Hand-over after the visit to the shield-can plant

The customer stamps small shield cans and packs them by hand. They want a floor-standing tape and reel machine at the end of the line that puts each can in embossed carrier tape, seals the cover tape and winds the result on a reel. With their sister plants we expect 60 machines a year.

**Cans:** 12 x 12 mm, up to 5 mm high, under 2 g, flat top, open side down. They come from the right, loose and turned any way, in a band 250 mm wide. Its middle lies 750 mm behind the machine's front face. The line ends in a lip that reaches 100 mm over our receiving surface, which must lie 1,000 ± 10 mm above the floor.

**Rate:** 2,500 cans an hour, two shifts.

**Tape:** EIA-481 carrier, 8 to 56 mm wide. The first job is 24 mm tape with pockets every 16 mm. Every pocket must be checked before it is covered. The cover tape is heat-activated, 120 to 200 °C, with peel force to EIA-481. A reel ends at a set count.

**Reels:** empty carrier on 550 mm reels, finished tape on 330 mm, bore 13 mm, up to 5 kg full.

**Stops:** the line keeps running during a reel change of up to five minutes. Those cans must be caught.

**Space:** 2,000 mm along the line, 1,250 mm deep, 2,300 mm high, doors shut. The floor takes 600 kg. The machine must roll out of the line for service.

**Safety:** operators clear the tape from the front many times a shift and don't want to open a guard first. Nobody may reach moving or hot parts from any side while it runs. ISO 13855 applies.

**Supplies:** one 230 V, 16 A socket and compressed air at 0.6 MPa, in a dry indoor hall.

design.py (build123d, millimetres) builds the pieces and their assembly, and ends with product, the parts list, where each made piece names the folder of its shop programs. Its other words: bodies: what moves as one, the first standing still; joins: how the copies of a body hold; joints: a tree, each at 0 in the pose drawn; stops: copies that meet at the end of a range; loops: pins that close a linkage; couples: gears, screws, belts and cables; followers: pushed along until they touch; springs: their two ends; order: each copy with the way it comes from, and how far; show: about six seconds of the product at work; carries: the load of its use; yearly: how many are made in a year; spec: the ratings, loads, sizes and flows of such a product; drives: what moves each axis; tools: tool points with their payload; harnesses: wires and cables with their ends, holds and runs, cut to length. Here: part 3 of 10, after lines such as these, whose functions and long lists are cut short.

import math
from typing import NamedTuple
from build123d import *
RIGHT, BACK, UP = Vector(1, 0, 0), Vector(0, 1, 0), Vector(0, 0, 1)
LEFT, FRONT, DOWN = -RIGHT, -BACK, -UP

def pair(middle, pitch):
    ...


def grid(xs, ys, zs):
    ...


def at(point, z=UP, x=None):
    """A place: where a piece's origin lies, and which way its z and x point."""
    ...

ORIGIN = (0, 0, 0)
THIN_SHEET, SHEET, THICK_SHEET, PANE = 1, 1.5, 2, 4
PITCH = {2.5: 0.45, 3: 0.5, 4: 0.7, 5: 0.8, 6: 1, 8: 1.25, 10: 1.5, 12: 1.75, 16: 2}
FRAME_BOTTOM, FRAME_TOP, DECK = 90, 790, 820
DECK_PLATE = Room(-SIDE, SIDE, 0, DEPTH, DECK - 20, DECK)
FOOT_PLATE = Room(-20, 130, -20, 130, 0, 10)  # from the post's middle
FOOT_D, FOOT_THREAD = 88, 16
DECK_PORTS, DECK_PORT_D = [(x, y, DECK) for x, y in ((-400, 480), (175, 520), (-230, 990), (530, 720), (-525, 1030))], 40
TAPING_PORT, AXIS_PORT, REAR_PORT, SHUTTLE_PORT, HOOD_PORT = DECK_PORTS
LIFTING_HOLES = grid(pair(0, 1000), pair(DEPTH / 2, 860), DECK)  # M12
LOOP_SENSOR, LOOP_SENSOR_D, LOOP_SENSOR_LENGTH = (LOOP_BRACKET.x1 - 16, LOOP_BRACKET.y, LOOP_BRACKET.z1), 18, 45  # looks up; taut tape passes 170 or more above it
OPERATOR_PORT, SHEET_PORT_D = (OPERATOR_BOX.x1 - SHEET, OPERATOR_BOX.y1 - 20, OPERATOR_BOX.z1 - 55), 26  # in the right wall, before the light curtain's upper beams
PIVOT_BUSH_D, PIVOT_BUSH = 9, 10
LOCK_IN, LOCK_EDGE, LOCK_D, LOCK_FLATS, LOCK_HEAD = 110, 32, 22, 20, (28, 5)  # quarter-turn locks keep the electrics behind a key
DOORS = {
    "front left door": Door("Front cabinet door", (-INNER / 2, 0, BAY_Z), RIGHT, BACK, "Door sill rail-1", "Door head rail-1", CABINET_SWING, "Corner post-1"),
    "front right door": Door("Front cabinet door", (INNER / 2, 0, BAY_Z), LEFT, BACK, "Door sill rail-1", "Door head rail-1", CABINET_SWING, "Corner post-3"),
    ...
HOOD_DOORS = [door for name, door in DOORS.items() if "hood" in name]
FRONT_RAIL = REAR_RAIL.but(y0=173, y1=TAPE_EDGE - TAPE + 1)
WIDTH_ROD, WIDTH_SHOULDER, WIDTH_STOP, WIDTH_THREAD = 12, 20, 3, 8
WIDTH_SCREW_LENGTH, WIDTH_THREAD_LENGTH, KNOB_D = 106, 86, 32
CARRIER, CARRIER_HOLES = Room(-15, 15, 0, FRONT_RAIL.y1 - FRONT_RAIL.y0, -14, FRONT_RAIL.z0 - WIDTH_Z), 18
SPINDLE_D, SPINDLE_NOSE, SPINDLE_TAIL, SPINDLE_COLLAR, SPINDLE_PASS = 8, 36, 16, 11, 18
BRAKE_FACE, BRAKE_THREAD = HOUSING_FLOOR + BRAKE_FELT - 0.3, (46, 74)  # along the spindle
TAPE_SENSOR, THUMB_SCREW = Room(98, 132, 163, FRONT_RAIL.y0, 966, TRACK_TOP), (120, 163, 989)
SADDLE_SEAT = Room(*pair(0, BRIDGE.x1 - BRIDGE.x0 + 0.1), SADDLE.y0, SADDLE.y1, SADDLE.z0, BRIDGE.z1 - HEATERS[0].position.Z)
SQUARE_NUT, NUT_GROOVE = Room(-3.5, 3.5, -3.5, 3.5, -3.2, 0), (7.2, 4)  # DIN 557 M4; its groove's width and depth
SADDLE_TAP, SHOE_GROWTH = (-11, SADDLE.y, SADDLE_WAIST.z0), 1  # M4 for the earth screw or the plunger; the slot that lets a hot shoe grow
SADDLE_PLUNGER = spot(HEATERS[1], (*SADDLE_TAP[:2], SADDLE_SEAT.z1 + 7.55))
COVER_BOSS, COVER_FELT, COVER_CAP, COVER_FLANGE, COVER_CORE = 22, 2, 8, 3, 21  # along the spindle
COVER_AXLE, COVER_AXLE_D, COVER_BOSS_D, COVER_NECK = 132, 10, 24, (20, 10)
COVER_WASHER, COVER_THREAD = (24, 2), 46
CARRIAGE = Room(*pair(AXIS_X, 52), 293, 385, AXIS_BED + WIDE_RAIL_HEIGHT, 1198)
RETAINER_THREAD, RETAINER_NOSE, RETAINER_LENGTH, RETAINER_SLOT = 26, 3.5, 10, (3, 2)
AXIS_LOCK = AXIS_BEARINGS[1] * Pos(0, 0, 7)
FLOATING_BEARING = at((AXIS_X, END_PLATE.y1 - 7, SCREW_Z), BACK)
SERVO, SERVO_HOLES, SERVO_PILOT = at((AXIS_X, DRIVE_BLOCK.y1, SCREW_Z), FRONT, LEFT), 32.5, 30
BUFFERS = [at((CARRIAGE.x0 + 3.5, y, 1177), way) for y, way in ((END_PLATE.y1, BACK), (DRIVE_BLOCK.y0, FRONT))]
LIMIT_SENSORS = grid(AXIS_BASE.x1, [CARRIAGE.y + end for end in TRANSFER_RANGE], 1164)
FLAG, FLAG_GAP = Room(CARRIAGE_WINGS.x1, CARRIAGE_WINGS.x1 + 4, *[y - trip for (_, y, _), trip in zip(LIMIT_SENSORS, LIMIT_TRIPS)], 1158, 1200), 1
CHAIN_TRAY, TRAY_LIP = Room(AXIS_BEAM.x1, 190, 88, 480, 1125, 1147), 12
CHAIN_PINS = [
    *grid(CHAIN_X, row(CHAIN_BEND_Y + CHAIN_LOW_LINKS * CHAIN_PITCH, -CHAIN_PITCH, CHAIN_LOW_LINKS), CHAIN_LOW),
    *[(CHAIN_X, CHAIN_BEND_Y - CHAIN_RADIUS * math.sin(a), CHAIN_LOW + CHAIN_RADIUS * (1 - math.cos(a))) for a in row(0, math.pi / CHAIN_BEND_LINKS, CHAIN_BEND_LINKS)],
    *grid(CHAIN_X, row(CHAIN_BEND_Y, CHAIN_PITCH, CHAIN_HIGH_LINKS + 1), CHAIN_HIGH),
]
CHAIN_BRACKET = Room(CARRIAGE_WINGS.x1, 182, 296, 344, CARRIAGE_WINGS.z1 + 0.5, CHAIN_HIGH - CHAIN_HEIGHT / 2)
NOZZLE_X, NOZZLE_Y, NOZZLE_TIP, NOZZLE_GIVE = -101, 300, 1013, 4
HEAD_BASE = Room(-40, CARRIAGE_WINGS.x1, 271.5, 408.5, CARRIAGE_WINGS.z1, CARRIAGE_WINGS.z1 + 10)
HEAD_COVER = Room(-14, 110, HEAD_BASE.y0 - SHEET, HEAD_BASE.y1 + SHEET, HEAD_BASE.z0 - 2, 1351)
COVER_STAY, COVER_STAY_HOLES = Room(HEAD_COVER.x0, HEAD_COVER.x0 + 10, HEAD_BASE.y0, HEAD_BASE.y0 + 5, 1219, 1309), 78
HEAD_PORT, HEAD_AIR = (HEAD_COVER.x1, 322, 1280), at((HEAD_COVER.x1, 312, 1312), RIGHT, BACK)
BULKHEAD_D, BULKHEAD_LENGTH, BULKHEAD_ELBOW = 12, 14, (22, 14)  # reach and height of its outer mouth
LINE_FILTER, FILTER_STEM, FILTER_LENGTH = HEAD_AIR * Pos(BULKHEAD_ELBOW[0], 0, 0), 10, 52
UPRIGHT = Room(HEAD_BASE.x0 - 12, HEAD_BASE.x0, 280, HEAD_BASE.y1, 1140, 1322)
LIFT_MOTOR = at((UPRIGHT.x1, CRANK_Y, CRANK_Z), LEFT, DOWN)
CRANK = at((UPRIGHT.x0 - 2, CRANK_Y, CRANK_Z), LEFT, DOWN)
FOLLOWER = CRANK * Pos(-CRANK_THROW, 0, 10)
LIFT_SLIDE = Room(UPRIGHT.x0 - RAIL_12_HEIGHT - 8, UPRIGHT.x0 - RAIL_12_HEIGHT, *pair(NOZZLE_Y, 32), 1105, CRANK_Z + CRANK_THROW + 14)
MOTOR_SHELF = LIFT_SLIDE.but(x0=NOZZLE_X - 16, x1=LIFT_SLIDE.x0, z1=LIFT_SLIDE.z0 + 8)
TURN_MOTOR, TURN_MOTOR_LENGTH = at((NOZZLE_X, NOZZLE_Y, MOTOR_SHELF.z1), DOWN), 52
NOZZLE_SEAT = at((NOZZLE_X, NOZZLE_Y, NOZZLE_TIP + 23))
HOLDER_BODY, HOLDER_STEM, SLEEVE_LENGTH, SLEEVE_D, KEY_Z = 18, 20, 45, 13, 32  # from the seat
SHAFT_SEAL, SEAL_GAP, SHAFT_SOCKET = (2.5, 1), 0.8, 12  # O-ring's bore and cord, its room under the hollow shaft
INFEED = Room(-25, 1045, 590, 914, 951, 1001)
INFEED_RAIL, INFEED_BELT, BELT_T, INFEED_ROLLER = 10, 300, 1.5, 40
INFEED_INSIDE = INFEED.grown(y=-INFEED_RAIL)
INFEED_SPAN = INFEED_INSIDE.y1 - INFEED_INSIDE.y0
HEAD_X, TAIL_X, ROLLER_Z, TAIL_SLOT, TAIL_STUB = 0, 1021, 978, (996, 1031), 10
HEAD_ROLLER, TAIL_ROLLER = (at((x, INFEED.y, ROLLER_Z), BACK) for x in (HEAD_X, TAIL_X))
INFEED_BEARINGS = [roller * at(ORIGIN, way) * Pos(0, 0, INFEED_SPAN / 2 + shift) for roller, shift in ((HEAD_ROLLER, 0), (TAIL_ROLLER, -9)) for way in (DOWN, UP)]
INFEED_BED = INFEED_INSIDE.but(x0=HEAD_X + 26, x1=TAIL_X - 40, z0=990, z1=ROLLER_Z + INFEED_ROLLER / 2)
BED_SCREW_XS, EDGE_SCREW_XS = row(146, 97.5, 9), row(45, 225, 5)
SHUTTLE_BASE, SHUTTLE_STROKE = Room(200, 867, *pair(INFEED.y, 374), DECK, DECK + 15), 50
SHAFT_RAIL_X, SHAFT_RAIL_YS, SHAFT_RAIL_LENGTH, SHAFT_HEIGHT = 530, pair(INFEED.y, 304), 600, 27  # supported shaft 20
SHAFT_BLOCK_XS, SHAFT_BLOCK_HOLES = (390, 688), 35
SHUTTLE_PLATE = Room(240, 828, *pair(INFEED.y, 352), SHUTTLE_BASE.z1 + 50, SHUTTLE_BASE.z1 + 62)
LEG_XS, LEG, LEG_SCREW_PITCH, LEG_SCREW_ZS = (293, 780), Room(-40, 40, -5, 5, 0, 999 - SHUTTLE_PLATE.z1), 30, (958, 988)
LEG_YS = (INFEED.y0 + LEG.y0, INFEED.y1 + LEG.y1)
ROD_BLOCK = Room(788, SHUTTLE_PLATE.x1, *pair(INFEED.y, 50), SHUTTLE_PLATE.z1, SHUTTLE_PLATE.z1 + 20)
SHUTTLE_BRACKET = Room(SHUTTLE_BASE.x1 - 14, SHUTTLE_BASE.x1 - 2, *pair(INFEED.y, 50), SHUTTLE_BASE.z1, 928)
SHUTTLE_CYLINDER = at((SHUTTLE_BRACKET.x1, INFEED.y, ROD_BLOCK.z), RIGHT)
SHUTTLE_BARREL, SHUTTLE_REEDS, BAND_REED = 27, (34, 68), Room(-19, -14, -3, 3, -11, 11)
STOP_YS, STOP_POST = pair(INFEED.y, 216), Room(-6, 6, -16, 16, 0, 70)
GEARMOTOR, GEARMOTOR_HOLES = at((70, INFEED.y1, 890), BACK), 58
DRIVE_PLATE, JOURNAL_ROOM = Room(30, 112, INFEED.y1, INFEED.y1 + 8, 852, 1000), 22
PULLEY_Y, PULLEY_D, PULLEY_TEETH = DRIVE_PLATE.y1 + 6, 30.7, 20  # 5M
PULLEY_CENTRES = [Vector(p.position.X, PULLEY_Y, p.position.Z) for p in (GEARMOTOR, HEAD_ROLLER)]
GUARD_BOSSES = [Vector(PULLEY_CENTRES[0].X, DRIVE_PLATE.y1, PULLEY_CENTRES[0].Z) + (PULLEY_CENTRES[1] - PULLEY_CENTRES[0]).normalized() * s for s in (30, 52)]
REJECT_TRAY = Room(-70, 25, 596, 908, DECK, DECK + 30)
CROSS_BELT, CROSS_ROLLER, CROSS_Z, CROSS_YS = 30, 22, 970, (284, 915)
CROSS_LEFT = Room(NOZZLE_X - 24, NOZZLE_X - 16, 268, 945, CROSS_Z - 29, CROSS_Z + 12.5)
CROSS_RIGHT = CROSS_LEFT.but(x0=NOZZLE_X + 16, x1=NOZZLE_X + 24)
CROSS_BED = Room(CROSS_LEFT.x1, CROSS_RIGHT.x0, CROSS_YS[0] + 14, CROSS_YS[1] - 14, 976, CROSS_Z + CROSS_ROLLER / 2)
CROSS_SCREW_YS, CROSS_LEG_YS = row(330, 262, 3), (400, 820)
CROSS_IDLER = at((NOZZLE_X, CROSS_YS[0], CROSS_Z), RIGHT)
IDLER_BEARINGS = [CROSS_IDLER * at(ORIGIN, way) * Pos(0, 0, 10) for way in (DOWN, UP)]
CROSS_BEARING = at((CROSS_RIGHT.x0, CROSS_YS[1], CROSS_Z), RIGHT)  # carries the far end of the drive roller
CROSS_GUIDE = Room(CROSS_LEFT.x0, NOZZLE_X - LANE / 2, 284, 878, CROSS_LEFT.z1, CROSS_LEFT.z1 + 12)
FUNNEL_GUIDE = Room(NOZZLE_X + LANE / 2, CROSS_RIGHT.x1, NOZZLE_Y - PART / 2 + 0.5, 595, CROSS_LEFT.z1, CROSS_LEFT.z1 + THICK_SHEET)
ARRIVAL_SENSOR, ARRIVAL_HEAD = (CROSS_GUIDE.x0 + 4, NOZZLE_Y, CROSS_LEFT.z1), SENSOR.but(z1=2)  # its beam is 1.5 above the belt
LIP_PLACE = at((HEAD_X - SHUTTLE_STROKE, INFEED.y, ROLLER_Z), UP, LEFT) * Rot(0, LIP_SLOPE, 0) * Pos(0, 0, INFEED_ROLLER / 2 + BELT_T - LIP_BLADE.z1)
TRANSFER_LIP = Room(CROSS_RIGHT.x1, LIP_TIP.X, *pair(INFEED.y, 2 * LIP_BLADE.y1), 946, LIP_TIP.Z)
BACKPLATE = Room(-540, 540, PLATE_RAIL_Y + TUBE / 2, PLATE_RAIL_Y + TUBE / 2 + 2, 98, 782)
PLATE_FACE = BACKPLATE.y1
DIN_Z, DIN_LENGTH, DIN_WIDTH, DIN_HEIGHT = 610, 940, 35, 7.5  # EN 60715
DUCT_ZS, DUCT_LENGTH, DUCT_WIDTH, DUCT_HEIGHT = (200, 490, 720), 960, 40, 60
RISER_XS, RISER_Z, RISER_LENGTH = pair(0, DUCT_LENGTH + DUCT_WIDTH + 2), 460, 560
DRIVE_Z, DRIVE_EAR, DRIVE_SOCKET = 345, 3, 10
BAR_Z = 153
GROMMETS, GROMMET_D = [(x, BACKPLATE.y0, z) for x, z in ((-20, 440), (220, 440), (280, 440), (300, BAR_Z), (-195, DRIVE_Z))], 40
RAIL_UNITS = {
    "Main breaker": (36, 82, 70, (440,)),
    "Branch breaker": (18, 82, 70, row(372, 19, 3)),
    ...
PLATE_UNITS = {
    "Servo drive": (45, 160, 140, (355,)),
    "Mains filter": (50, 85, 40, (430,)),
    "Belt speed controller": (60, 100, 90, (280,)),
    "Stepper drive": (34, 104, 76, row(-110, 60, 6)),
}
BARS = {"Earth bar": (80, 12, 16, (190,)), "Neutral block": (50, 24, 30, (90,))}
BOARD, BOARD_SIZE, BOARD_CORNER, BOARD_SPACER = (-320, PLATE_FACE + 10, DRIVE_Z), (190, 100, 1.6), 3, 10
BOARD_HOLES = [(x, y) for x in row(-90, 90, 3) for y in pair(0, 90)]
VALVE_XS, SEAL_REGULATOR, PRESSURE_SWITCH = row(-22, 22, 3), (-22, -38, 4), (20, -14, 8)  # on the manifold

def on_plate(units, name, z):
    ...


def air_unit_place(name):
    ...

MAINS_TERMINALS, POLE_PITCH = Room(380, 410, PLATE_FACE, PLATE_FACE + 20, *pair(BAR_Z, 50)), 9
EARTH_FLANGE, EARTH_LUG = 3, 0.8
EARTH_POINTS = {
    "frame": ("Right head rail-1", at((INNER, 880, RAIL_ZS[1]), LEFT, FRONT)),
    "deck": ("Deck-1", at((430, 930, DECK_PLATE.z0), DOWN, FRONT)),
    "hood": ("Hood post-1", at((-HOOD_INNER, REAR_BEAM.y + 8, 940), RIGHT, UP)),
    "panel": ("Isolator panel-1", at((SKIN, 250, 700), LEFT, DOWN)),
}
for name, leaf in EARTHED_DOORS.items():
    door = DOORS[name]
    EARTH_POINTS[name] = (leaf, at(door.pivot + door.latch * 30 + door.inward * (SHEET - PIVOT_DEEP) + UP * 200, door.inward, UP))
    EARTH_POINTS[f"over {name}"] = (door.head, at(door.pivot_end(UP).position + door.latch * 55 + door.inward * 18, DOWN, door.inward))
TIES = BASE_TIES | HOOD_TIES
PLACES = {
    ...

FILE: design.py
    "Bearing 626 inner": [FLOATING_BEARING],
    "Bearing retainer": [AXIS_LOCK],
    "Screw lock nut": [AXIS_LOCK],
    "Servo motor": [SERVO],
    "Servo shaft": [SERVO],
    "Carriage": [at(CARRIAGE.foot)],
    "Axis buffer": BUFFERS,
    "Limit sensor": [at(p, RIGHT) for p in LIMIT_SENSORS],
    "Limit flag": [at(FLAG.foot)],
    "Chain tray": [at(CHAIN_TRAY.foot)],
    "Chain fixed end": [at(CHAIN_PINS[0])],
    "Chain link": [at(a, RIGHT.cross(Vector(b) - Vector(a)), RIGHT) for a, b in zip(CHAIN_PINS, CHAIN_PINS[1:])],
    "Chain moving end": [at(CHAIN_PINS[-1])],
    "Chain bracket": [at(CHAIN_BRACKET.foot)],
    # head
    "Head base": [at(HEAD_BASE.foot)],
    "Head upright": [at(UPRIGHT.foot)],
    "Head cover": [at(HEAD_COVER.foot)],
    "Cover stay": [at(COVER_STAY.foot)],
    "Lift motor": [LIFT_MOTOR],
    "Lift motor shaft": [LIFT_MOTOR],
    "Lift crank": [CRANK],
    "Follower stud": [FOLLOWER],
    "Follower roller": [FOLLOWER * Pos(0, 0, 1)],
    "Lift slide": [at(LIFT_SLIDE.foot)],
    "Motor shelf": [at(MOTOR_SHELF.foot)],
    "Turn motor": [TURN_MOTOR],
    "Turn motor shaft": [TURN_MOTOR],
    "Rotary union": [at((NOZZLE_X, NOZZLE_Y, MOTOR_SHELF.z1 + TURN_MOTOR_LENGTH))],
    "Elbow fitting": [at((NOZZLE_X, NOZZLE_Y, MOTOR_SHELF.z1 + TURN_MOTOR_LENGTH + 34), UP, FRONT)],
    "Nozzle sleeve": [NOZZLE_SEAT * Pos(0, 0, HOLDER_BODY + NOZZLE_GIVE)],
    "Shaft seal": [NOZZLE_SEAT * Pos(0, 0, HOLDER_BODY + NOZZLE_GIVE + SLEEVE_LENGTH - SHAFT_SOCKET - SEAL_GAP / 2)],
    "Nozzle spring": [NOZZLE_SEAT * Pos(0, 0, HOLDER_BODY + HOLDER_STEM)],
    "Nozzle holder": [NOZZLE_SEAT],
    "Key screw": [NOZZLE_SEAT * at((6.1, 0, KEY_Z), RIGHT)],
    "Ball plunger": [NOZZLE_SEAT * at((11, 0, 3.5), RIGHT), at(SADDLE_PLUNGER)],
    "Nozzle": [NOZZLE_SEAT],
    "Vacuum ejector": [at((52, 302, HEAD_BASE.z1))],
    "Bulkhead elbow": [HEAD_AIR],
    "Bulkhead nut": [HEAD_AIR * at((0, 0, -SHEET), DOWN)],
    "Line filter": [LINE_FILTER],
    # infeed conveyor
    "Shuttle base": [at(SHUTTLE_BASE.foot)],
    "Shaft rail": [at(p) for p in grid(SHAFT_RAIL_X, SHAFT_RAIL_YS, SHUTTLE_BASE.z1)],
    "Shaft block": [at(p) for p in grid(SHAFT_BLOCK_XS, SHAFT_RAIL_YS, SHUTTLE_BASE.z1 + SHAFT_HEIGHT)],
    "Shuttle plate": [at(SHUTTLE_PLATE.foot)],
    "Conveyor leg": [at(p) for p in grid(LEG_XS, LEG_YS, SHUTTLE_PLATE.z1)],
    "Infeed front rail": [at((HEAD_X, INFEED_INSIDE.y0, ROLLER_Z))],
    "Infeed rear rail": [at((HEAD_X, INFEED_INSIDE.y1, ROLLER_Z))],
    "Infeed bed": [at(INFEED_BED.foot)],
    "Edge strip": [at((EDGE_SCREW_XS[2], y, INFEED.z1), UP, way) for y, way in zip(pair(INFEED.y, INFEED_SPAN + INFEED_RAIL), (RIGHT, LEFT))],
    "Head roller": [HEAD_ROLLER],
    "Tail roller": [TAIL_ROLLER],
    "Tail axle": [TAIL_ROLLER],
    "Bearing 6001 outer": INFEED_BEARINGS,
    "Bearing 6001 inner": INFEED_BEARINGS,
    "Infeed belt": [at((HEAD_X, INFEED.y, ROLLER_Z))],
    "Drive plate": [at(DRIVE_PLATE.foot)],
    "Gearmotor": [GEARMOTOR],
    "Gearmotor shaft": [GEARMOTOR],
    "Belt pulley": [at(centre, BACK) for centre in PULLEY_CENTRES],
    "Toothed belt": [at((HEAD_X, PULLEY_Y, ROLLER_Z))],
    "Belt guard": [at(GUARD_BOSSES[0], BACK, (GUARD_BOSSES[1] - GUARD_BOSSES[0]).normalized())],
    "Rod block": [at(ROD_BLOCK.foot)],
    "Shuttle cylinder bracket": [at(SHUTTLE_BRACKET.foot)],
    "Shuttle cylinder": [SHUTTLE_CYLINDER],
    "Shuttle cylinder rod": [at((ROD_BLOCK.x1, ROD_BLOCK.y, ROD_BLOCK.z), RIGHT)],
    "Shuttle cylinder switch": [SHUTTLE_CYLINDER * Pos(0, 0, z) for z in SHUTTLE_REEDS],
    "Stop post": [at(p) for p in grid(SHUTTLE_BRACKET.x, STOP_YS, SHUTTLE_BASE.z1)],
    "Stop bolt": [at(p, LEFT) for p in grid(SHUTTLE_PLATE.x1 + 5.3, STOP_YS, SHUTTLE_PLATE.z)],
    "Stop nut": [at(p, LEFT) for p in grid(SHUTTLE_BRACKET.x0, STOP_YS, SHUTTLE_PLATE.z)],
    "Reject tray": [at(REJECT_TRAY.foot)],
    # cross conveyor
    "Cross left plate": [at(CROSS_LEFT.foot)],
    "Cross right plate": [at(CROSS_RIGHT.foot)],
    "Cross bed": [at(CROSS_BED.foot)],
    "Cross leg": [at(p) for p in grid(NOZZLE_X, CROSS_LEG_YS, DECK)],
    "Cross drive roller": [at((NOZZLE_X, CROSS_YS[1], CROSS_Z), RIGHT, UP)],
    "Cross idler": [CROSS_IDLER],
    "Idler axle": [CROSS_IDLER],
    "Bearing 625 outer": [*IDLER_BEARINGS, CROSS_BEARING],
    "Bearing 625 inner": [*IDLER_BEARINGS, CROSS_BEARING],
    "Cross belt": [at((NOZZLE_X, CROSS_YS[0], CROSS_Z))],
    "Cross guide": [at(CROSS_GUIDE.foot)],
    "Funnel guide": [at(FUNNEL_GUIDE.foot)],
    "Transfer lip": [at(TRANSFER_LIP.foot)],
    "Lip blade": [LIP_PLACE],
    "Arrival sensor": [at(ARRIVAL_SENSOR, UP, BACK)],
    # controls and air
    "Backplate": [at(BACKPLATE.foot)],
    "Grommet": [at(p, BACK) for p in GROMMETS],
    "Mounting rail": [at((0, PLATE_FACE, DIN_Z))],
    "Wiring duct": [at(p) for p in grid(0, PLATE_FACE, DUCT_ZS)],
    "Riser duct": [at(p, RIGHT, DOWN) for p in grid(RISER_XS, PLATE_FACE, RISER_Z)],
    "Duct lid": [at(p) for p in grid(0, PLATE_FACE, DUCT_ZS)],
    "Riser lid": [at(p, RIGHT, DOWN) for p in grid(RISER_XS, PLATE_FACE, RISER_Z)],
    "Main breaker": on_plate(RAIL_UNITS, "Main breaker", DIN_Z),
    "Branch breaker": on_plate(RAIL_UNITS, "Branch breaker", DIN_Z),
    "Contactor": on_plate(RAIL_UNITS, "Contactor", DIN_Z),
    "Safety relay": on_plate(RAIL_UNITS, "Safety relay", DIN_Z),
    "Power supply": on_plate(RAIL_UNITS, "Power supply", DIN_Z),
    "Fuse module": on_plate(RAIL_UNITS, "Fuse module", DIN_Z),
    "Controller": on_plate(RAIL_UNITS, "Controller", DIN_Z),
    "Temperature module": on_plate(RAIL_UNITS, "Temperature module", DIN_Z),
    "Heater relay": on_plate(RAIL_UNITS, "Heater relay", DIN_Z),
    "Fibre amplifier": on_plate(RAIL_UNITS, "Fibre amplifier", DIN_Z),
    "Terminal strip": on_plate(RAIL_UNITS, "Terminal strip", DIN_Z),
    "Servo drive": on_plate(PLATE_UNITS, "Servo drive", DRIVE_Z),
    "Mains filter": on_plate(PLATE_UNITS, "Mains filter", DRIVE_Z),
    "Belt speed controller": on_plate(PLATE_UNITS, "Belt speed controller", DRIVE_Z),
    "Stepper drive": on_plate(PLATE_UNITS, "Stepper drive", DRIVE_Z),
    "Interface board": [at(BOARD, BACK)],
    "Board spacer": [at(BOARD, BACK) * Pos(x, y, -BOARD_SPACER) for x, y in BOARD_HOLES],
    "Filter regulator": air_unit_place("Filter regulator"),
    "Dump valve": air_unit_place("Dump valve"),
    "Valve manifold": air_unit_place("Valve manifold"),
    "Seal regulator": [air_unit_place("Valve manifold")[0] * Pos(*SEAL_REGULATOR)],
    "Pressure switch": [air_unit_place("Valve manifold")[0] * Pos(*PRESSURE_SWITCH)],
    # cable ways
    "Tie mount": [at(tie.point, tie.normal, tie.along) for tie in TIES.values()],
    "Port bush": [at((x, y, SHUTTLE_BASE.z1 if (x, y, z) == SHUTTLE_PORT else z)) for x, y, z in DECK_PORTS],
    "Sheet grommet": [at(OPERATOR_PORT, RIGHT), at(HEAD_PORT, LEFT)],
    "Mains terminals": [at(MAINS_TERMINALS.foot)],
    "Earth bar": on_plate(BARS, "Earth bar", BAR_Z),
    "Neutral block": on_plate(BARS, "Neutral block", BAR_Z),
    "Earth stud": [place for _, place in EARTH_POINTS.values()],
    "Earth nut": [place * Pos(0, 0, EARTH_FLANGE + EARTH_LUG) for _, place in EARTH_POINTS.values()],
}


# ---------------------------------------------------------------- materials, finishes, make or buy

STEEL, SHEET_STEEL, SPRING_STEEL = "mild steel S235", "steel DC01", "spring steel"
STAINLESS, TURNED_STAINLESS, HARD_STAINLESS = "stainless steel 304", "stainless steel 303", "stainless spring steel 301"
ALUMINIUM, EXTRUDED, BENT_ALUMINIUM = "aluminium 6061-T6", "aluminium 6063-T6", "aluminium 5052-H32"
BRASS, ACETAL = "brass C360", "acetal (POM)"
BLACK, WHITE, ANODISED = "#2a2a2e paint", "#dde0d4 paint", "#1d1d21 anodised aluminium"  # two powder coats, and black anodising
IVORY, GREY, RED = "#ece6d6 plastic", "#a9abad plastic", "#d42335 plastic"
PAPERED = "#cf9c58 plastic"  # the acrylic panes keep their masking paper


def male(d, start, end, pitch=None):
    return {"male": True, "d": d, "pitch": pitch or PITCH[d], "from": tuple(start), "to": tuple(end)}


def female(d, start, end, pitch=None):
    return {**male(d, start, end, pitch), "male": False}


def made(folder, material, finish, **more):
    return {"folder": folder, "material": material, "finish": finish, **more}


def bought(name, finish=None, grams=None, **more):
    return {"bought": name, **({"finish": finish} if finish else {}), **({"grams": grams} if grams else {}), **more}


PIECES = {
    # base and cabinet
    "Corner post": made("corner_post", STEEL, BLACK),
    "Side post": made("side_post", STEEL, BLACK),
    "Door sill rail": made("door_sill_rail", STEEL, BLACK),
    "Door head rail": made("door_head_rail", STEEL, BLACK),
    "Left rail": made("left_rail", STEEL, BLACK),
    "Right sill rail": made("right_sill_rail", STEEL, BLACK),
    "Right head rail": made("right_head_rail", STEEL, BLACK),
    "Reel rail": made("reel_rail", STEEL, BLACK),
    "Plate rail": made("plate_rail", STEEL, BLACK),
    "Deck pad": made("deck_pad", STEEL, BLACK),
    "Foot plate": made("foot_plate", STEEL, BLACK, threads=[female(FOOT_THREAD, ORIGIN, (0, 0, FOOT_PLATE.z1))]),
    "Cabinet floor": made("cabinet_floor", SHEET_STEEL, BLACK),
    "Levelling foot": bought("levelling foot M16 x 100, pad 88", "zinc steel", 330, threads=[male(FOOT_THREAD, (0, 0, 42), (0, 0, 125))]),
    "Foot pad": bought("levelling foot M16 x 100, pad 88", "#d9682c plastic", 80),
    "Foot nut": bought("ISO4032 M16"),
    "Castor fork": bought("swivel plate castor 50, 200 kg", "zinc steel", 380),
    "Castor wheel": bought("swivel plate castor 50, 200 kg", "black plastic", 70),
    "Deck": made("deck", STEEL, BLACK, threads=[female(12, *grid(x, y - DECK_PLATE.y, (DECK - DECK_PLATE.z0, 0))) for x, y, _ in LIFTING_HOLES]),
    "Panel tab": made("panel_tab", STEEL, BLACK),
    "Isolator panel": made("isolator_panel", SHEET_STEEL, WHITE),
    "Fan panel": made("fan_panel", SHEET_STEEL, WHITE),
    "Left panel": made("left_panel", SHEET_STEEL, WHITE),
    "Rating plate": made("rating_plate", BENT_ALUMINIUM, "aluminium"),
    "Isolator": bought("rotary isolator 230 V 25 A, 2 poles, lockable", "#f0c419 plastic", 160),
    "Isolator knob": bought("rotary isolator 230 V 25 A, 2 poles, lockable", RED, 25),
    "Cabinet fan": bought("axial fan 120 x 120 x 38, 24 V 6 W", "black plastic", 260),
    "Mains gland": bought("GLAND M16", "black plastic"),
    "Mains plug": bought("mains plug CEE 7/7, 250 V 16 A, moulded on the cord", "black plastic", 45),
    "Air inlet": bought("bulkhead push-in union for 8 mm hose, M16 x 1.5", "black plastic", 25, threads=[male(16, ORIGIN, (0, 0, -20), 1.5)]),
    "Gland nut": bought("lock nut M16 x 1.5", "black plastic", 3, threads=[female(16, ORIGIN, (0, 0, 5), 1.5)]),
    # hood
    "Hood front": made("hood_front", SHEET_STEEL, BLACK),
    "Hood back": made("hood_back", SHEET_STEEL, BLACK),
    "Hood right side": made("hood_right_side", SHEET_STEEL, BLACK),
    "Hood left side": made("hood_left_side", SHEET_STEEL, BLACK),
    "Hood roof": made("hood_roof", SHEET_STEEL, BLACK),
    "Hood mullion": made("hood_mullion", STEEL, BLACK),
    "Curtain mullion": made("curtain_mullion", STEEL, BLACK),
    "Hood post": made("hood_post", STEEL, BLACK),
    "Right hood beam": made("right_hood_beam", STEEL, BLACK),
    "Left hood beam": made("left_hood_beam", STEEL, BLACK),
    "Front hood beam": made("front_hood_beam", STEEL, BLACK),
    "Front hood sill": made("front_hood_sill", STEEL, BLACK),
    "Rear hood beam": made("rear_hood_beam", STEEL, BLACK),
    "Rear hood sill": made("rear_hood_sill", STEEL, BLACK),
    "Rear hood jamb": made("rear_hood_jamb", STEEL, BLACK),
    "Right hood sill": made("right_hood_sill", STEEL, BLACK),
    "Left hood sill": made("left_hood_sill", STEEL, BLACK),
    "Long rebate angle": made("long_rebate_angle", STEEL, BLACK),
    "Short rebate angle": made("short_rebate_angle", STEEL, BLACK),
    "Hood foot": made("hood_foot", STEEL, BLACK),
    "Window ledge": made("window_ledge", STEEL, BLACK),
    "Window panel": made("window_panel", SHEET_STEEL, BLACK),
    "Operator box": made("operator_box", SHEET_STEEL, BLACK),
    "Operator box back": made("operator_box_back", SHEET_STEEL, BLACK),
    "Operator box ledge": made("operator_box_ledge", STEEL, BLACK),
    "Operator plate": made("operator_plate", SHEET_STEEL, BLACK),
    "Touch panel": bought("touch panel 7 inch, 24 V 7 W", "#b9bab4 plastic", 520),
    "Touch screen": bought("touch panel 7 inch, 24 V 7 W", "#dceaf6 plastic", 40),
    "Touch panel clamp": bought("mounting clamp for a touch panel", "zinc steel", 5),
    "Push button": bought("push button 22 mm, 24 V, flush", "chrome", 35, threads=[male(22, ORIGIN, (0, 0, -14), 1)]),
    "Start cap": bought("push button 22 mm, 24 V, flush", "#12a066 plastic", 2),
    "Stop cap": bought("push button 22 mm, 24 V, flush", RED, 2),
    "Reset cap": bought("push button 22 mm, 24 V, flush", "#e9b012 plastic", 2),
    "Emergency stop": bought("emergency stop button 22 mm, 2 NC, mushroom 40", "#d9962a plastic", 45, threads=[male(22, ORIGIN, (0, 0, -14), 1)]),
    "Emergency stop mushroom": bought("emergency stop button 22 mm, 2 NC, mushroom 40", RED, 12),
    "Button nut": bought("ring nut M22 x 1", "black plastic", 3, threads=[female(22, ORIGIN, (0, 0, 6), 1)]),
    "Curtain bar": made("curtain_bar", ALUMINIUM, ANODISED),
    "Light curtain emitter": bought("safety light curtain emitter, cascade guest, 24 V, 530 high, resolution 14 mm, side lead", "black plastic", 480),
    "Light curtain receiver": bought("safety light curtain receiver, cascade guest, 24 V, 530 high, resolution 14 mm, side lead", "black plastic", 480),
    "Upper curtain emitter": bought("safety light curtain emitter, cascade host, 24 V, 300 high, resolution 14 mm, side lead", "black plastic", 280),
    "Upper curtain receiver": bought("safety light curtain receiver, cascade host, 24 V, 300 high, resolution 14 mm, 14 ms with its guest, side lead", "black plastic", 280),
    "Signal tower": bought("signal tower 50, 24 V 5 W, three lamps and buzzer, folding foot", IVORY, 220),

    "Green lamp": bought("signal tower 50, 24 V 5 W, three lamps and buzzer, folding foot", "#08b558 plastic", 40),
    "Amber lamp": bought("signal tower 50, 24 V 5 W, three lamps and buzzer, folding foot", "#f0ae1c plastic", 40),
    "Red lamp": bought("signal tower 50, 24 V 5 W, three lamps and buzzer, folding foot", RED, 40),
    "Lamp ring": bought("signal tower 50, 24 V 5 W, three lamps and buzzer, folding foot", IVORY, 8),
    "Work light": bought("LED light bar 400 long, 24 V 5 W", "aluminium", 140),
    # doors and panes
    "Front cabinet door": made("front_cabinet_door", SHEET_STEEL, WHITE),
    "Side cabinet door": made("side_cabinet_door", SHEET_STEEL, WHITE),
    "Rear cabinet door": made("rear_cabinet_door", SHEET_STEEL, WHITE),
    "Right hood door": made("right_hood_door", SHEET_STEEL, BLACK),
    "Left hood door": made("left_hood_door", SHEET_STEEL, BLACK),
    "Rear hood door": made("rear_hood_door", SHEET_STEEL, BLACK),
    "Cabinet pane": made("cabinet_pane", "acrylic", "#a88c5c plastic"),
    "Right door pane": made("right_door_pane", "acrylic", PAPERED),
    "Left door pane": made("left_door_pane", "acrylic", PAPERED),
    "Rear door pane": made("rear_door_pane", "acrylic", PAPERED),
    "Panel pane": made("panel_pane", "acrylic", PAPERED),
    "Weld stud": bought("weld stud ISO 13918 PT M4 x 12", "steel", 1, material=STEEL, threads=[male(4, (0, 0, 1), (0, 0, 12))]),
    "Pane nut": bought("nylon-insert lock nut M4 with captive washer 12 x 1", "zinc steel", 2, threads=[female(4, ORIGIN, (0, 0, 5))]),
    "Door pull": bought("recessed door pull 110 x 52", "#b8bab6 plastic", 35, inside="black plastic"),
    "Door pivot": bought("shoulder screw 6 x 4, M5, with thread lock", "stainless steel", 4, threads=[male(5, ORIGIN, (0, 0, -8))]),
    "Pivot bush": made("pivot_bush", STEEL, BLACK, threads=[female(5, ORIGIN, (0, 0, -PIVOT_BUSH))]),
    "Pivot washer": bought("NYLON M6"),
    "Magnetic catch": bought("magnetic door catch 40 N", "black plastic", 22),
    "Door switch": bought("safety door interlock switch, non-contact, 24 V, 2 NC", "black plastic", 30),
    "Door magnet": bought("coded magnet 36 x 13 x 8", "black plastic", 10),
    "Door lock": bought("quarter-turn lock M22, long housing, square insert 8", "chrome", 55, threads=[male(LOCK_D, ORIGIN, (0, 0, -18), 1.5)]),
    "Lock insert": bought("quarter-turn lock M22, long housing, square insert 8", "chrome", 35),
    "Lock housing nut": bought("lock nut M22 x 1.5", "zinc steel", 10, threads=[female(LOCK_D, ORIGIN, (0, 0, 5), 1.5)]),
    "Lock cam": bought("straight cam 45 for a quarter-turn lock", "zinc steel", 30),
    # tape track
    "Track wall": made("track_wall", ALUMINIUM, ANODISED),
    "Track stand": made("track_stand", ALUMINIUM, ANODISED),
    "Track apron": made("track_apron", STAINLESS, "blackened steel"),
    "Rear tape rail": made("rear_tape_rail", ALUMINIUM, ANODISED),
    "Front tape rail": made("front_tape_rail", ALUMINIUM, ANODISED, threads=[female(4, *[Vector(THUMB_SCREW[0], FRONT_RAIL.y0 + depth, THUMB_SCREW[2]) - FRONT_RAIL.foot for depth in (0, 10)])]),
    "Rear hold-down strip": made("rear_hold_down_strip", STAINLESS, "blackened steel"),
    "Front hold-down strip": made("front_hold_down_strip", STAINLESS, "stainless steel"),
    "Width rod": made("width_rod", TURNED_STAINLESS, "stainless steel"),
    "Width stop": made("width_stop", TURNED_STAINLESS, "stainless steel"),
    "Rail carrier": made("rail_carrier", ALUMINIUM, ANODISED),
    "Carrier bush": bought("sintered bronze bush 12 x 16 x 25", "bronze", 15),
    "Width nut": made("width_nut", BRASS, "brass", threads=[female(8, ORIGIN, (0, CARRIER.y1, 0))]),
    "Width screw": made("width_screw", TURNED_STAINLESS, "stainless steel", threads=[male(WIDTH_THREAD, (0, 0, -WIDTH_SCREW_LENGTH), (0, 0, WIDTH_THREAD_LENGTH - WIDTH_SCREW_LENGTH))]),
    "Width knob": made("width_knob", ALUMINIUM, ANODISED),
    "Bearing housing": made("bearing_housing", ALUMINIUM, ANODISED),
    "Bearing 608 outer": bought("BEARING 608"),
    "Bearing 608 inner": bought("BEARING 608"),
    "Spindle shaft": made("spindle_shaft", TURNED_STAINLESS, "stainless steel"),
    "Pin wheel": made("pin_wheel", TURNED_STAINLESS, "stainless steel"),
    "Tape sprocket": made("tape_sprocket", HARD_STAINLESS, "stainless steel"),
    "Shaft coupling": bought("beam coupling 20 x 25 for set screws, bores 8", "aluminium", 16),
    "Stepper 23": bought("closed-loop stepper motor NEMA 23 with single-turn absolute encoder, 1.2 N m, 24 V 3 A", "black paint", 880),
    "Stepper 23 shaft": bought("closed-loop stepper motor NEMA 23 with single-turn absolute encoder, 1.2 N m, 24 V 3 A", "steel", 16),
    "Pinch arm": made("pinch_arm", ALUMINIUM, ANODISED),
    "Pinch spring": made("pinch_spring", SPRING_STEEL, "steel"),
    "Pinch pivot": bought("shoulder screw 8 x 25, M6", "stainless steel", 16, threads=[male(6, ORIGIN, (0, 0, -9))]),
    "Pinch roller": made("pinch_roller", ACETAL, "#c9c6bc plastic"),
    "Roller axle": bought("shoulder screw 8 x 60, M6", "stainless steel", 30, threads=[male(6, ORIGIN, (0, 0, -9))]),
    "Tape roller": made("tape_roller", ACETAL, "#3a3a40 plastic"),
    "Exit post": made("exit_post", ALUMINIUM, ANODISED),
    "Entry plate": made("entry_plate", ALUMINIUM, ANODISED),
    "Entry chute": made("entry_chute", ALUMINIUM, ANODISED),
    "Fibre sensor": bought("flat fibre sensor head, side view", "black plastic", 5),
    "Tape sensor": bought("reflective tape sensor, 24 V", "#9a9a98 plastic", 14),
    "Thumb screw": bought("knurled thumb screw M4 x 18", "stainless steel", 10, threads=[male(4, ORIGIN, (0, 0, -18))]),
    # reel spindles
    "Reel post": made("reel_post", ALUMINIUM, ANODISED),
    "Reel arbor": made("reel_arbor", ALUMINIUM, "aluminium"),
    "Drive pin": bought("spring pin ISO 8752, 2 x 20", "blackened steel", 0.3, material=SPRING_STEEL),
    "Reel collar": made("reel_collar", ALUMINIUM, "aluminium"),
    "Take-up reel": bought("tape reel 330 for 24 mm tape", "#2d5fa8 plastic", 260, prop=True),
    "Supply reel": bought("carrier tape reel 550 for 24 mm tape", "#2d5fa8 plastic", 1800, prop=True),
    "Slip clutch": bought("friction slip coupling 0.2 N m for set screws, bores 8", "steel", 60),
    "Brake felt": made("brake_felt", "felt", "#d8d2c4 plastic"),
    "Brake shaft": made("brake_shaft", TURNED_STAINLESS, "stainless steel", threads=[male(SPINDLE_D, (0, 0, BRAKE_THREAD[1]), (0, 0, BRAKE_THREAD[0]))]),
    "Brake disc": made("brake_disc", STAINLESS, "stainless steel"),
    "Brake spring": made("brake_spring", SPRING_STEEL, "steel"),
    "Brake nut": bought("ISO7040 M8"),
    "Exit chute": made("exit_chute", STAINLESS, "stainless steel"),
    "Return chute": made("return_chute", STAINLESS, "stainless steel"),
    "Loop bracket": made("loop_bracket", SHEET_STEEL, WHITE),
    "Loop sensor": bought("diffuse photoelectric sensor M18, 24 V, background suppressed beyond 100 mm, M8 socket", "black plastic", 25, threads=[male(LOOP_SENSOR_D, ORIGIN, (0, 0, -30), 1)]),
    "Loop nut": bought("lock nut M18 x 1", "black plastic", 2, threads=[female(LOOP_SENSOR_D, ORIGIN, (0, 0, 5), 1)]),
    # sealer and cutter
    "Sealer post": made("sealer_post", ALUMINIUM, ANODISED),
    "Sealer rail": bought("miniature profile rail size 12, 60 long, with long block", "steel", 39),
    "Sealer block": bought("miniature profile rail size 12, 60 long, with long block", "steel", 54),
    "Sealer bridge": made("sealer_bridge", ALUMINIUM, ANODISED),
    "Shoe saddle": made("shoe_saddle", BRASS, "nickel", threads=[female(4, SADDLE_TAP, (*SADDLE_TAP[:2], SADDLE_SEAT.z1))]),
    "Saddle nut": bought("square nut DIN 557 M4", "stainless steel", 1, threads=[female(4, ORIGIN, SQUARE_NUT.foot)]),
    "Shoe guide": bought("shoulder screw 4 x 25, M3", "stainless steel", 3.5, threads=[male(3, ORIGIN, (0, 0, -7))]),
    "Shoe spring": made("shoe_spring", STAINLESS, "stainless steel"),
    "Heater insulator": made("heater_insulator", "polyimide", "#7a5a32 plastic"),
    "Heater block": made("heater_block", BRASS, "#77705f nickel"),
    "Seal blade": made("seal_blade", "tool steel D2", "steel"),
    "Cartridge heater": bought("cartridge heater 6 x 50, 230 V 100 W", "stainless steel", 9),
    "Thermocouple": bought("thermocouple type K, screw-in M4", "stainless steel", 2, threads=[male(4, ORIGIN, (0, 0, -6))]),
    "Thermal cut-out": bought("thermal cut-out 290 C, ceramic, 250 V 10 A, hand reset, stud M4, with side leads", "stainless steel", 8, threads=[male(4, ORIGIN, (0, 0, -6))]),
    "Seal cylinder bracket": made("seal_cylinder_bracket", ALUMINIUM, ANODISED),
    "Rail foot": made("rail_foot", BRASS, "brass", threads=[female(4, ORIGIN, (0, 0, 9))]),
    "Rail handle": made("rail_handle", BRASS, "brass", threads=[male(5, (0, 0, -2), (0, 0, -11))]),
    "Rear anvil": made("rear_anvil", STAINLESS, "stainless steel"),
    "Front anvil": made("front_anvil", STAINLESS, "stainless steel"),
    "Sealer spring": made("sealer_spring", SPRING_STEEL, "steel"),
    "Seal cylinder": bought("compact air cylinder bore 16, stroke 10, long rod, with reed switch", "aluminium", 75),
    "Seal cylinder rod": bought("compact air cylinder bore 16, stroke 10, long rod, with reed switch", "steel", 20),
    "Seal cylinder switch": bought("compact air cylinder bore 16, stroke 10, long rod, with reed switch", "black plastic", 2),
    "Mast": made("mast", ALUMINIUM, ANODISED),
    "Guide rail": bought("miniature profile rail size 12, 100 long, with block", "steel", 65),
    "Guide block": bought("miniature profile rail size 12, 100 long, with block", "steel", 34),
    "Knife holder": made("knife_holder", ALUMINIUM, "aluminium"),
    "Knife": made("knife", "tool steel O1", "steel"),
    "Shear insert": made("shear_insert", "tool steel O1", "steel"),
    "Cut cylinder bracket": made("cut_cylinder_bracket", ALUMINIUM, ANODISED),
    "Cut cylinder": bought("compact air cylinder bore 20, stroke 35, with head-end lock and reed switch", "aluminium", 150),
    "Cut cylinder rod": bought("compact air cylinder bore 20, stroke 35, with head-end lock and reed switch", "steel", 35, threads=[male(6, ORIGIN, (0, 0, -10))]),
    "Cut cylinder switch": bought("compact air cylinder bore 20, stroke 35, with head-end lock and reed switch", "black plastic", 2),
    "Flow restrictor": bought("elbow flow restrictor M5 for 4 mm hose", IVORY, 8, threads=[male(5, ORIGIN, (0, 0, -4))]),
    # cover tape and camera
    "Cover axle": made("cover_axle", TURNED_STAINLESS, "stainless steel", threads=[male(10, (0, 0, COVER_AXLE - COVER_THREAD), (0, 0, COVER_AXLE))]),
    "Cover felt": made("cover_felt", "felt", "#d8d2c4 plastic"),
    "Cover hub": made("cover_hub", ACETAL, IVORY, threads=[male(COVER_NECK[0], (0, 0, COVER_FLANGE), (0, 0, COVER_NECK[1]), 1)]),
    "Core ring": bought("ORING 73x2", "white rubber", material="silicone"),
    "Cover flange": made("cover_flange", "acrylic", "clear"),
    "Cover hub cap": made("cover_hub_cap", ACETAL, IVORY, threads=[female(20, ORIGIN, (0, 0, COVER_CAP), 1)]),
    "Cover washer": made("cover_washer", STAINLESS, "stainless steel"),
    "Cover spring": made("cover_spring", SPRING_STEEL, "steel"),
    "Cover nut": made("cover_nut", ACETAL, IVORY, threads=[female(10, ORIGIN, (0, 0, 14))]),
    "Cover sensor": bought("flat diffuse photoelectric sensor, 24 V PNP, 50 mm range", "black plastic", 8),
    "Vision post": made("vision_post", ALUMINIUM, ANODISED),
    "Guide pin": made("guide_pin", TURNED_STAINLESS, "blackened steel", threads=[male(5, (0, 0, -2), (0, 0, -11))]),
    "Guide collar": made("guide_collar", TURNED_STAINLESS, "stainless steel"),
    "Camera bracket": made("camera_bracket", ALUMINIUM, ANODISED),
    "Camera": bought("vision camera 29 x 29 with 16 mm lens, 24 V 3 W", "black paint", 150),
    "Light bracket": made("light_bracket", ALUMINIUM, ANODISED),
    "Ring light": bought("LED ring light 100, 24 V 6 W", "black paint", 190),
    "Guide arm": made("guide_arm", ALUMINIUM, "aluminium"),
    "Cover roller": made("cover_roller", ACETAL, IVORY),
    "Cover roller axle": bought("shoulder screw 8 x 50, M6", "stainless steel", 26, threads=[male(6, ORIGIN, (0, 0, -9))]),
    # transfer axis
    "Axis foot": made("axis_foot", ALUMINIUM, ANODISED),
    "Axis post": made("axis_post", ALUMINIUM, ANODISED),
    "Axis beam": made("axis_beam", ALUMINIUM, ANODISED),
    "Dowel": bought("ISO2338 6x16"),
    "Axis base": made("axis_base", EXTRUDED, "#4a4a4c anodised aluminium"),
    "Axis end plate": made("axis_end_plate", ALUMINIUM, "#85878a anodised aluminium"),
    "Axis drive block": made("axis_drive_block", ALUMINIUM, "#4a4a4c anodised aluminium"),
    "Axis cover": made("axis_cover", ALUMINIUM, "aluminium"),
    "Axis rail": bought("wide miniature profile rail size 12, 350 long, with long block", "steel", 520),
    "Axis block": bought("wide miniature profile rail size 12, 350 long, with long block", "steel", 103),
    "Ball screw": bought("ball screw 10 x 10 with flanged nut, machined ends", "steel", 235, threads=[male(8, (0, 0, 387), (0, 0, 395), 1)]),
    "Ball nut": bought("ball screw 10 x 10 with flanged nut, machined ends", "steel", 80),
    "Bearing 626 outer": bought("BEARING 626"),
    "Bearing 626 inner": bought("BEARING 626"),
    "Bearing retainer": made("bearing_retainer", TURNED_STAINLESS, "stainless steel", threads=[male(RETAINER_THREAD, (0, 0, RETAINER_LENGTH), (0, 0, RETAINER_NOSE), 1)]),
    "Screw lock nut": bought("precision lock nut M8 x 1", "blackened steel", 4, threads=[female(8, ORIGIN, (0, 0, 6.5), 1)]),
    "Servo motor": bought("servo motor 40 flange with encoder, 100 W, 0.32 N m, 3000 rpm, 230 V", "black paint", 480),
    "Servo shaft": bought("servo motor 40 flange with encoder, 100 W, 0.32 N m, 3000 rpm, 230 V", "steel", 16),
    "Carriage": made("carriage", ALUMINIUM, "aluminium"),
    "Axis buffer": bought("urethane buffer 8 x 15 with M4 stud", "black rubber", 2, threads=[male(4, ORIGIN, (0, 0, -6))]),
    "Limit sensor": bought("flat inductive limit sensor, 24 V, 3 mm range", "black plastic", 8),
    "Limit flag": made("limit_flag", STEEL, "blackened steel"),
    "Chain tray": made("chain_tray", STAINLESS, "stainless steel"),
    "Chain fixed end": bought("energy chain 20 x 22 inside, R55, with end brackets", "black plastic", 10),
    "Chain link": bought("energy chain 20 x 22 inside, R55, with end brackets", "black plastic", 11),
    "Chain moving end": bought("energy chain 20 x 22 inside, R55, with end brackets", "black plastic", 10),
    "Chain bracket": made("chain_bracket", SHEET_STEEL, BLACK),
    # head
    "Head base": made("head_base", ALUMINIUM, ANODISED),
    "Head upright": made("head_upright", ALUMINIUM, ANODISED),
    "Head cover": made("head_cover", STAINLESS, "stainless steel"),
    "Cover stay": made("cover_stay", STAINLESS, "stainless steel"),
    "Lift motor": bought("closed-loop stepper motor NEMA 17 with single-turn absolute encoder and 0.5 N m brake, 0.45 N m, 24 V 1.7 A", "black paint", 570),
    "Lift motor shaft": bought("closed-loop stepper motor NEMA 17 with single-turn absolute encoder and 0.5 N m brake, 0.45 N m, 24 V 1.7 A", "steel", 7),
    "Lift crank": made("lift_crank", ALUMINIUM, ANODISED),
    "Follower stud": bought("cam follower 12 x 8 with M4 stud", "steel", 3, threads=[male(4, ORIGIN, (0, 0, -9))]),
    "Follower roller": bought("cam follower 12 x 8 with M4 stud", "steel", 5),
    "Lift slide": made("lift_slide", ALUMINIUM, ANODISED),
    "Motor shelf": made("motor_shelf", ALUMINIUM, ANODISED),
    "Turn motor": bought("hollow-shaft stepper motor NEMA 11 with single-turn absolute encoder and rotary union, 0.09 N m, 24 V 0.7 A", "black paint", 165),
    "Turn motor shaft": bought("hollow-shaft stepper motor NEMA 11 with single-turn absolute encoder and rotary union, 0.09 N m, 24 V 0.7 A", "stainless steel", 10),
    "Rotary union": bought("hollow-shaft stepper motor NEMA 11 with single-turn absolute encoder and rotary union, 0.09 N m, 24 V 0.7 A", "aluminium", 30),
    "Elbow fitting": bought("elbow push-in fitting M5 for 4 mm hose", IVORY, 4, threads=[male(5, ORIGIN, (0, 0, -4))]),
    "Nozzle sleeve": made("nozzle_sleeve", TURNED_STAINLESS, "stainless steel"),
    "Shaft seal": bought("ORING 2.5x1", "black rubber", material="rubber NBR"),
    "Nozzle spring": made("nozzle_spring", STAINLESS, "steel"),
    "Nozzle holder": made("nozzle_holder", TURNED_STAINLESS, "stainless steel"),
    "Key screw": bought("dog-point set screw M3 x 4 with nylon locking patch", "stainless steel", 0.2, threads=[male(3, ORIGIN, (0, 0, -3))]),
    "Ball plunger": bought("spring ball plunger M4 x 7", "stainless steel", 0.5, threads=[male(4, ORIGIN, (0, 0, -7.3))]),
    "Nozzle": made("nozzle", "tool steel O1", "steel"),
    "Vacuum ejector": bought("vacuum ejector with supply and blow-off valves, filter and vacuum switch, 24 V 2 W", "black plastic", 110),
    "Bulkhead elbow": bought("bulkhead push-in elbow M12 x 1 for 6 mm hose", IVORY, 18, threads=[male(BULKHEAD_D, ORIGIN, (0, 0, 4 - BULKHEAD_LENGTH), 1)]),
    "Bulkhead nut": bought("lock nut M12 x 1", "brass", 4, threads=[female(BULKHEAD_D, ORIGIN, (0, 0, 4), 1)]),
    "Line filter": bought("inline air filter 5 um with 6 mm stem, push-in port and foot", IVORY, 12),
    # infeed conveyor
    "Shuttle base": made("shuttle_base", ALUMINIUM, ANODISED),
    "Shaft rail": bought("supported shaft rail 20, 600 long, with two open blocks", "aluminium", 2000),
    "Shaft block": bought("supported shaft rail 20, 600 long, with two open blocks", "aluminium", 200),
    "Shuttle plate": made("shuttle_plate", ALUMINIUM, ANODISED),
    "Conveyor leg": made("conveyor_leg", ALUMINIUM, ANODISED),
    "Infeed front rail": made("infeed_front_rail", ALUMINIUM, ANODISED),
    "Infeed rear rail": made("infeed_rear_rail", ALUMINIUM, ANODISED),
    "Infeed bed": made("infeed_bed", ALUMINIUM, "aluminium"),
    "Edge strip": made("edge_strip", STAINLESS, "stainless steel"),
    "Head roller": made("head_roller", TURNED_STAINLESS, "stainless steel"),
    "Tail roller": made("tail_roller", ALUMINIUM, "aluminium"),
    "Tail axle": made("tail_axle", TURNED_STAINLESS, "stainless steel"),
    "Bearing 6001 outer": bought("BEARING 6001"),
    "Bearing 6001 inner": bought("BEARING 6001"),
    "Infeed belt": bought("endless antistatic conveyor belt 300 x 2170 x 1.5", "#48494b rubber", 1150, material="rubber"),
    "Drive plate": made("drive_plate", ALUMINIUM, ANODISED),
    "Gearmotor": bought("speed-controlled geared motor 70 flange, 230 V 25 W, 15:1", "black paint", 1700),
    "Gearmotor shaft": bought("speed-controlled geared motor 70 flange, 230 V 25 W, 15:1", "steel", 48),
    "Belt pulley": bought("toothed pulley 5M, 20 teeth, bore 12", "aluminium", 35),
    "Toothed belt": bought("toothed belt 325-5M, 9 wide", "black rubber", 12, material="rubber"),
    "Belt guard": made("belt_guard", ACETAL, "black plastic"),
    "Rod block": made("rod_block", ALUMINIUM, "aluminium"),
    "Shuttle cylinder bracket": made("shuttle_cylinder_bracket", ALUMINIUM, "aluminium"),
    "Shuttle cylinder": bought("round air cylinder bore 25, stroke 50, with reed switches", "stainless steel", 190, threads=[male(22, ORIGIN, (0, 0, -14), 1.5)]),
    "Shuttle cylinder rod": bought("round air cylinder bore 25, stroke 50, with reed switches", "steel", 80, threads=[male(8, ORIGIN, (0, 0, -14))]),
    "Shuttle cylinder switch": bought("round air cylinder bore 25, stroke 50, with reed switches", "black plastic", 6),
    "Stop post": made("stop_post", ALUMINIUM, ANODISED, threads=[female(8, *grid(STOP_POST[:2], 0, SHUTTLE_PLATE.z - SHUTTLE_BASE.z1))]),
    "Stop bolt": bought("ISO4017 M8x35"),
    "Stop nut": bought("ISO4032 M8"),
    "Reject tray": made("reject_tray", SHEET_STEEL, BLACK),
    # cross conveyor
    "Cross left plate": made("cross_left_plate", ALUMINIUM, ANODISED),
    "Cross right plate": made("cross_right_plate", ALUMINIUM, ANODISED),
    "Cross bed": made("cross_bed", ALUMINIUM, "aluminium"),
    "Cross leg": made("cross_leg", ALUMINIUM, ANODISED),
    "Cross drive roller": made("cross_drive_roller", TURNED_STAINLESS, "stainless steel"),
    "Cross idler": made("cross_idler", ALUMINIUM, "aluminium"),
    "Idler axle": made("idler_axle", TURNED_STAINLESS, "stainless steel"),
    "Bearing 625 outer": bought("BEARING 625"),
    "Bearing 625 inner": bought("BEARING 625"),
    "Cross belt": bought("endless antistatic conveyor belt 30 x 1335 x 1", "#48494b rubber", 48, material="rubber"),
    "Cross guide": made("cross_guide", ALUMINIUM, "aluminium"),
    "Funnel guide": made("funnel_guide", STAINLESS, "stainless steel"),
    "Transfer lip": made("transfer_lip", STAINLESS, "stainless steel"),
    "Lip blade": made("lip_blade", HARD_STAINLESS, "stainless steel"),
    "Arrival sensor": bought("flat fibre sensor head 2 thick, side view", "black plastic", 2),
    # controls and air
    "Backplate": made("backplate", "galvanised steel DX51D", "zinc steel"),
    "Grommet": bought("rubber grommet 40 x 2", "black rubber", material="rubber"),
    "Mounting rail": bought("top-hat rail 35 x 7.5, 940 long", "zinc steel", 310),
    "Wiring duct": bought("slotted wiring duct 40 x 60, 960 long", GREY, 290),
    "Riser duct": bought("slotted wiring duct 40 x 60, 560 long", GREY, 165),
    "Duct lid": bought("lid for wiring duct 40, 960 long", GREY, 90),
    "Riser lid": bought("lid for wiring duct 40, 560 long", GREY, 55),
    "Main breaker": bought("residual-current breaker 2 poles, 230 V C10", IVORY, 220),
    "Branch breaker": bought("circuit breaker 1 pole, 230 V C4", IVORY, 110),
    "Contactor": bought("contactor 12 A, coil 24 V", GREY, 480),
    "Safety relay": bought("safety relay 24 V, 3 contacts", "#f0c419 plastic", 190),
    "Power supply": bought("rail power supply 230 V to 24 V 240 W", "aluminium", 1000),
    "Fuse module": bought("electronic fuse module 24 V, 4 channels of 2 A", GREY, 110),
    "Controller": bought("programmable controller 24 V, 32 inputs, 32 outputs, 8 axes", GREY, 700),
    "Temperature module": bought("thermocouple module, 2 loops, 24 V", GREY, 160),
    "Heater relay": bought("solid-state relay 230 V 10 A, input 24 V", "black plastic", 160),
    "Fibre amplifier": bought("fibre sensor amplifier 24 V", "black plastic", 25),
    "Terminal strip": bought("rail terminals 2.5 mm2, strip of 40 with end brackets", GREY, 340),
    "Servo drive": bought("servo drive 230 V 100 W", "black plastic", 800),
    "Mains filter": bought("mains filter 230 V 10 A", "zinc steel", 220),
    "Belt speed controller": bought("speed controller 230 V 25 W", IVORY, 250),
    "Stepper drive": bought("closed-loop stepper drive 24 V 4 A", "black plastic", 270),
    "Interface board": made("interface_board", "FR4", "#1d6b3a plastic"),
    "Board spacer": bought("hexagon spacer M3 x 10, male and female", "brass", 2, threads=[male(3, ORIGIN, (0, 0, -5))]),
    "Filter regulator": bought("air filter regulator G1/4 with gauge and bracket, 0.5 MPa", GREY, 260),
    "Dump valve": bought("soft-start dump valve G1/4, 24 V 2 W", GREY, 210),
    "Valve manifold": bought("manifold with three 5/2 valves, 24 V 1 W each", "aluminium", 380),
    "Seal regulator": bought("station regulator with gauge for one valve, 0.05 to 0.6 MPa", "aluminium", 45, threads=[male(5, ORIGIN, (0, 0, -4))]),
    "Pressure switch": bought("electronic pressure switch M5, 24 V PNP, set to 0.4 MPa", "black plastic", 15, threads=[male(5, ORIGIN, (0, 0, -4))]),
    # cable ways
    "Tie mount": bought("self-adhesive cable tie mount 12 x 12", "black plastic"),
    "Port bush": bought("rubber sleeve grommet 40 x 22", "black rubber", material="rubber"),
    "Sheet grommet": bought("rubber grommet 26 x 1.5", "black rubber", material="rubber"),
    "Mains terminals": bought("covered terminal block, 3 poles, 4 mm2, 230 V 25 A", GREY, 40),
    "Earth bar": bought("brass earth bar, 10 ways of 4 mm2", "brass", 110),
    "Neutral block": bought("covered neutral terminal block, 6 ways of 4 mm2", "#2d5fa8 plastic", 45),
    "Earth stud": bought("earthing weld stud M5 x 12 with flange", "steel", 3, material=STEEL, threads=[male(5, (0, 0, EARTH_FLANGE), (0, 0, EARTH_FLANGE + 12))]),
    "Earth nut": bought("ISO4032 M5"),
}
BOUGHT = {name for name, piece in PIECES.items() if "bought" in piece}

# parts with a thread of their own, and the copy that each is screwed into
SCREWED_IN = {
    "Door pivot": [tube for door in DOORS.values() if door not in HOOD_DOORS for tube in (door.sill, door.head)] + [f"Pivot bush-{k + 1}" for k in range(2 * len(HOOD_DOORS))],
    "Pinch pivot": ["Mast-1"],
    "Roller axle": ["Exit post-1", "Entry plate-1", "Pinch arm-1"],
    "Cover roller axle": ["Guide arm-1"],
    "Shoe guide": sorted(["Heater insulator-1", "Heater insulator-2"] * 2),
    "Thermocouple": ["Heater block-1", "Heater block-2"],
    "Thermal cut-out": ["Heater block-1", "Heater block-2"],
    "Cut cylinder rod": ["Knife holder-1"],
    "Flow restrictor": [f"{name} cylinder-1" for name in ("Seal", "Cut", "Shuttle") for _ in range(2)],
    "Guide pin": ["Vision post-1"] * 2,
    "Rail handle": ["Front tape rail-1"],
    "Axis buffer": ["Axis end plate-1", "Axis drive block-1"],
    "Bearing retainer": ["Axis drive block-1"],
    "Follower stud": ["Lift crank-1"],
    "Elbow fitting": ["Rotary union-1"],
    "Key screw": ["Nozzle sleeve-1"],
    "Ball plunger": ["Nozzle holder-1"],
    "Shuttle cylinder": ["Shuttle cylinder bracket-1"],
    "Shuttle cylinder rod": ["Rod block-1"],
    "Board spacer": ["Backplate-1"] * len(BOARD_HOLES),
    "Seal regulator": ["Valve manifold-1"],
    "Pressure switch": ["Valve manifold-1"],
}


# ---------------------------------------------------------------- the screw list


class Screw(NamedTuple):
    """at: on the face that it enters; grip: from there to the tapped piece; sunk: how far its head lies under that face."""

    name: str
    at: Vector
    way: Vector
    grip: float
    through: list
    into: str
    sunk: float


class ScrewHole(NamedTuple):
    kind: str
    at: Vector
    way: Vector
    d: float
    depth: float
    sunk: float


def piece_of(copy):
    return copy.rpartition("-")[0]


def place_of(copy):
    return PLACES[piece_of(copy)][int(copy.rpartition("-")[2]) - 1]


def copies(*names):
    return [f"{name}-{k + 1}" for name in names for k in range(len(PLACES[name]))]


def nearest(name, point):
    """The copy of a piece whose origin lies next to a point."""
    return min(copies(name), key=lambda c: (place_of(c).position - Vector(point)).length) if name in PLACES else name


def screw_size(name):
    return tuple(float(n) for n in name.rpartition(" M")[2].split("x"))


def screws(name, points, way, grip, through, into, sunk=0):
    through = [through] if isinstance(through, str) else through
    return [Screw(name, Vector(p), way, grip, [nearest(n, p) for n in through], nearest(into, p), sunk) for p in points]


def set_screws(name, centres, way, hub_d, flat, hub):
    """Set screws in a hub, with their tips on a flat that far from the axis."""
    return screws(name, [Vector(c) - way * hub_d / 2 for c in centres], way, 0, [], hub, hub_d / 2 - flat - screw_size(name)[1])
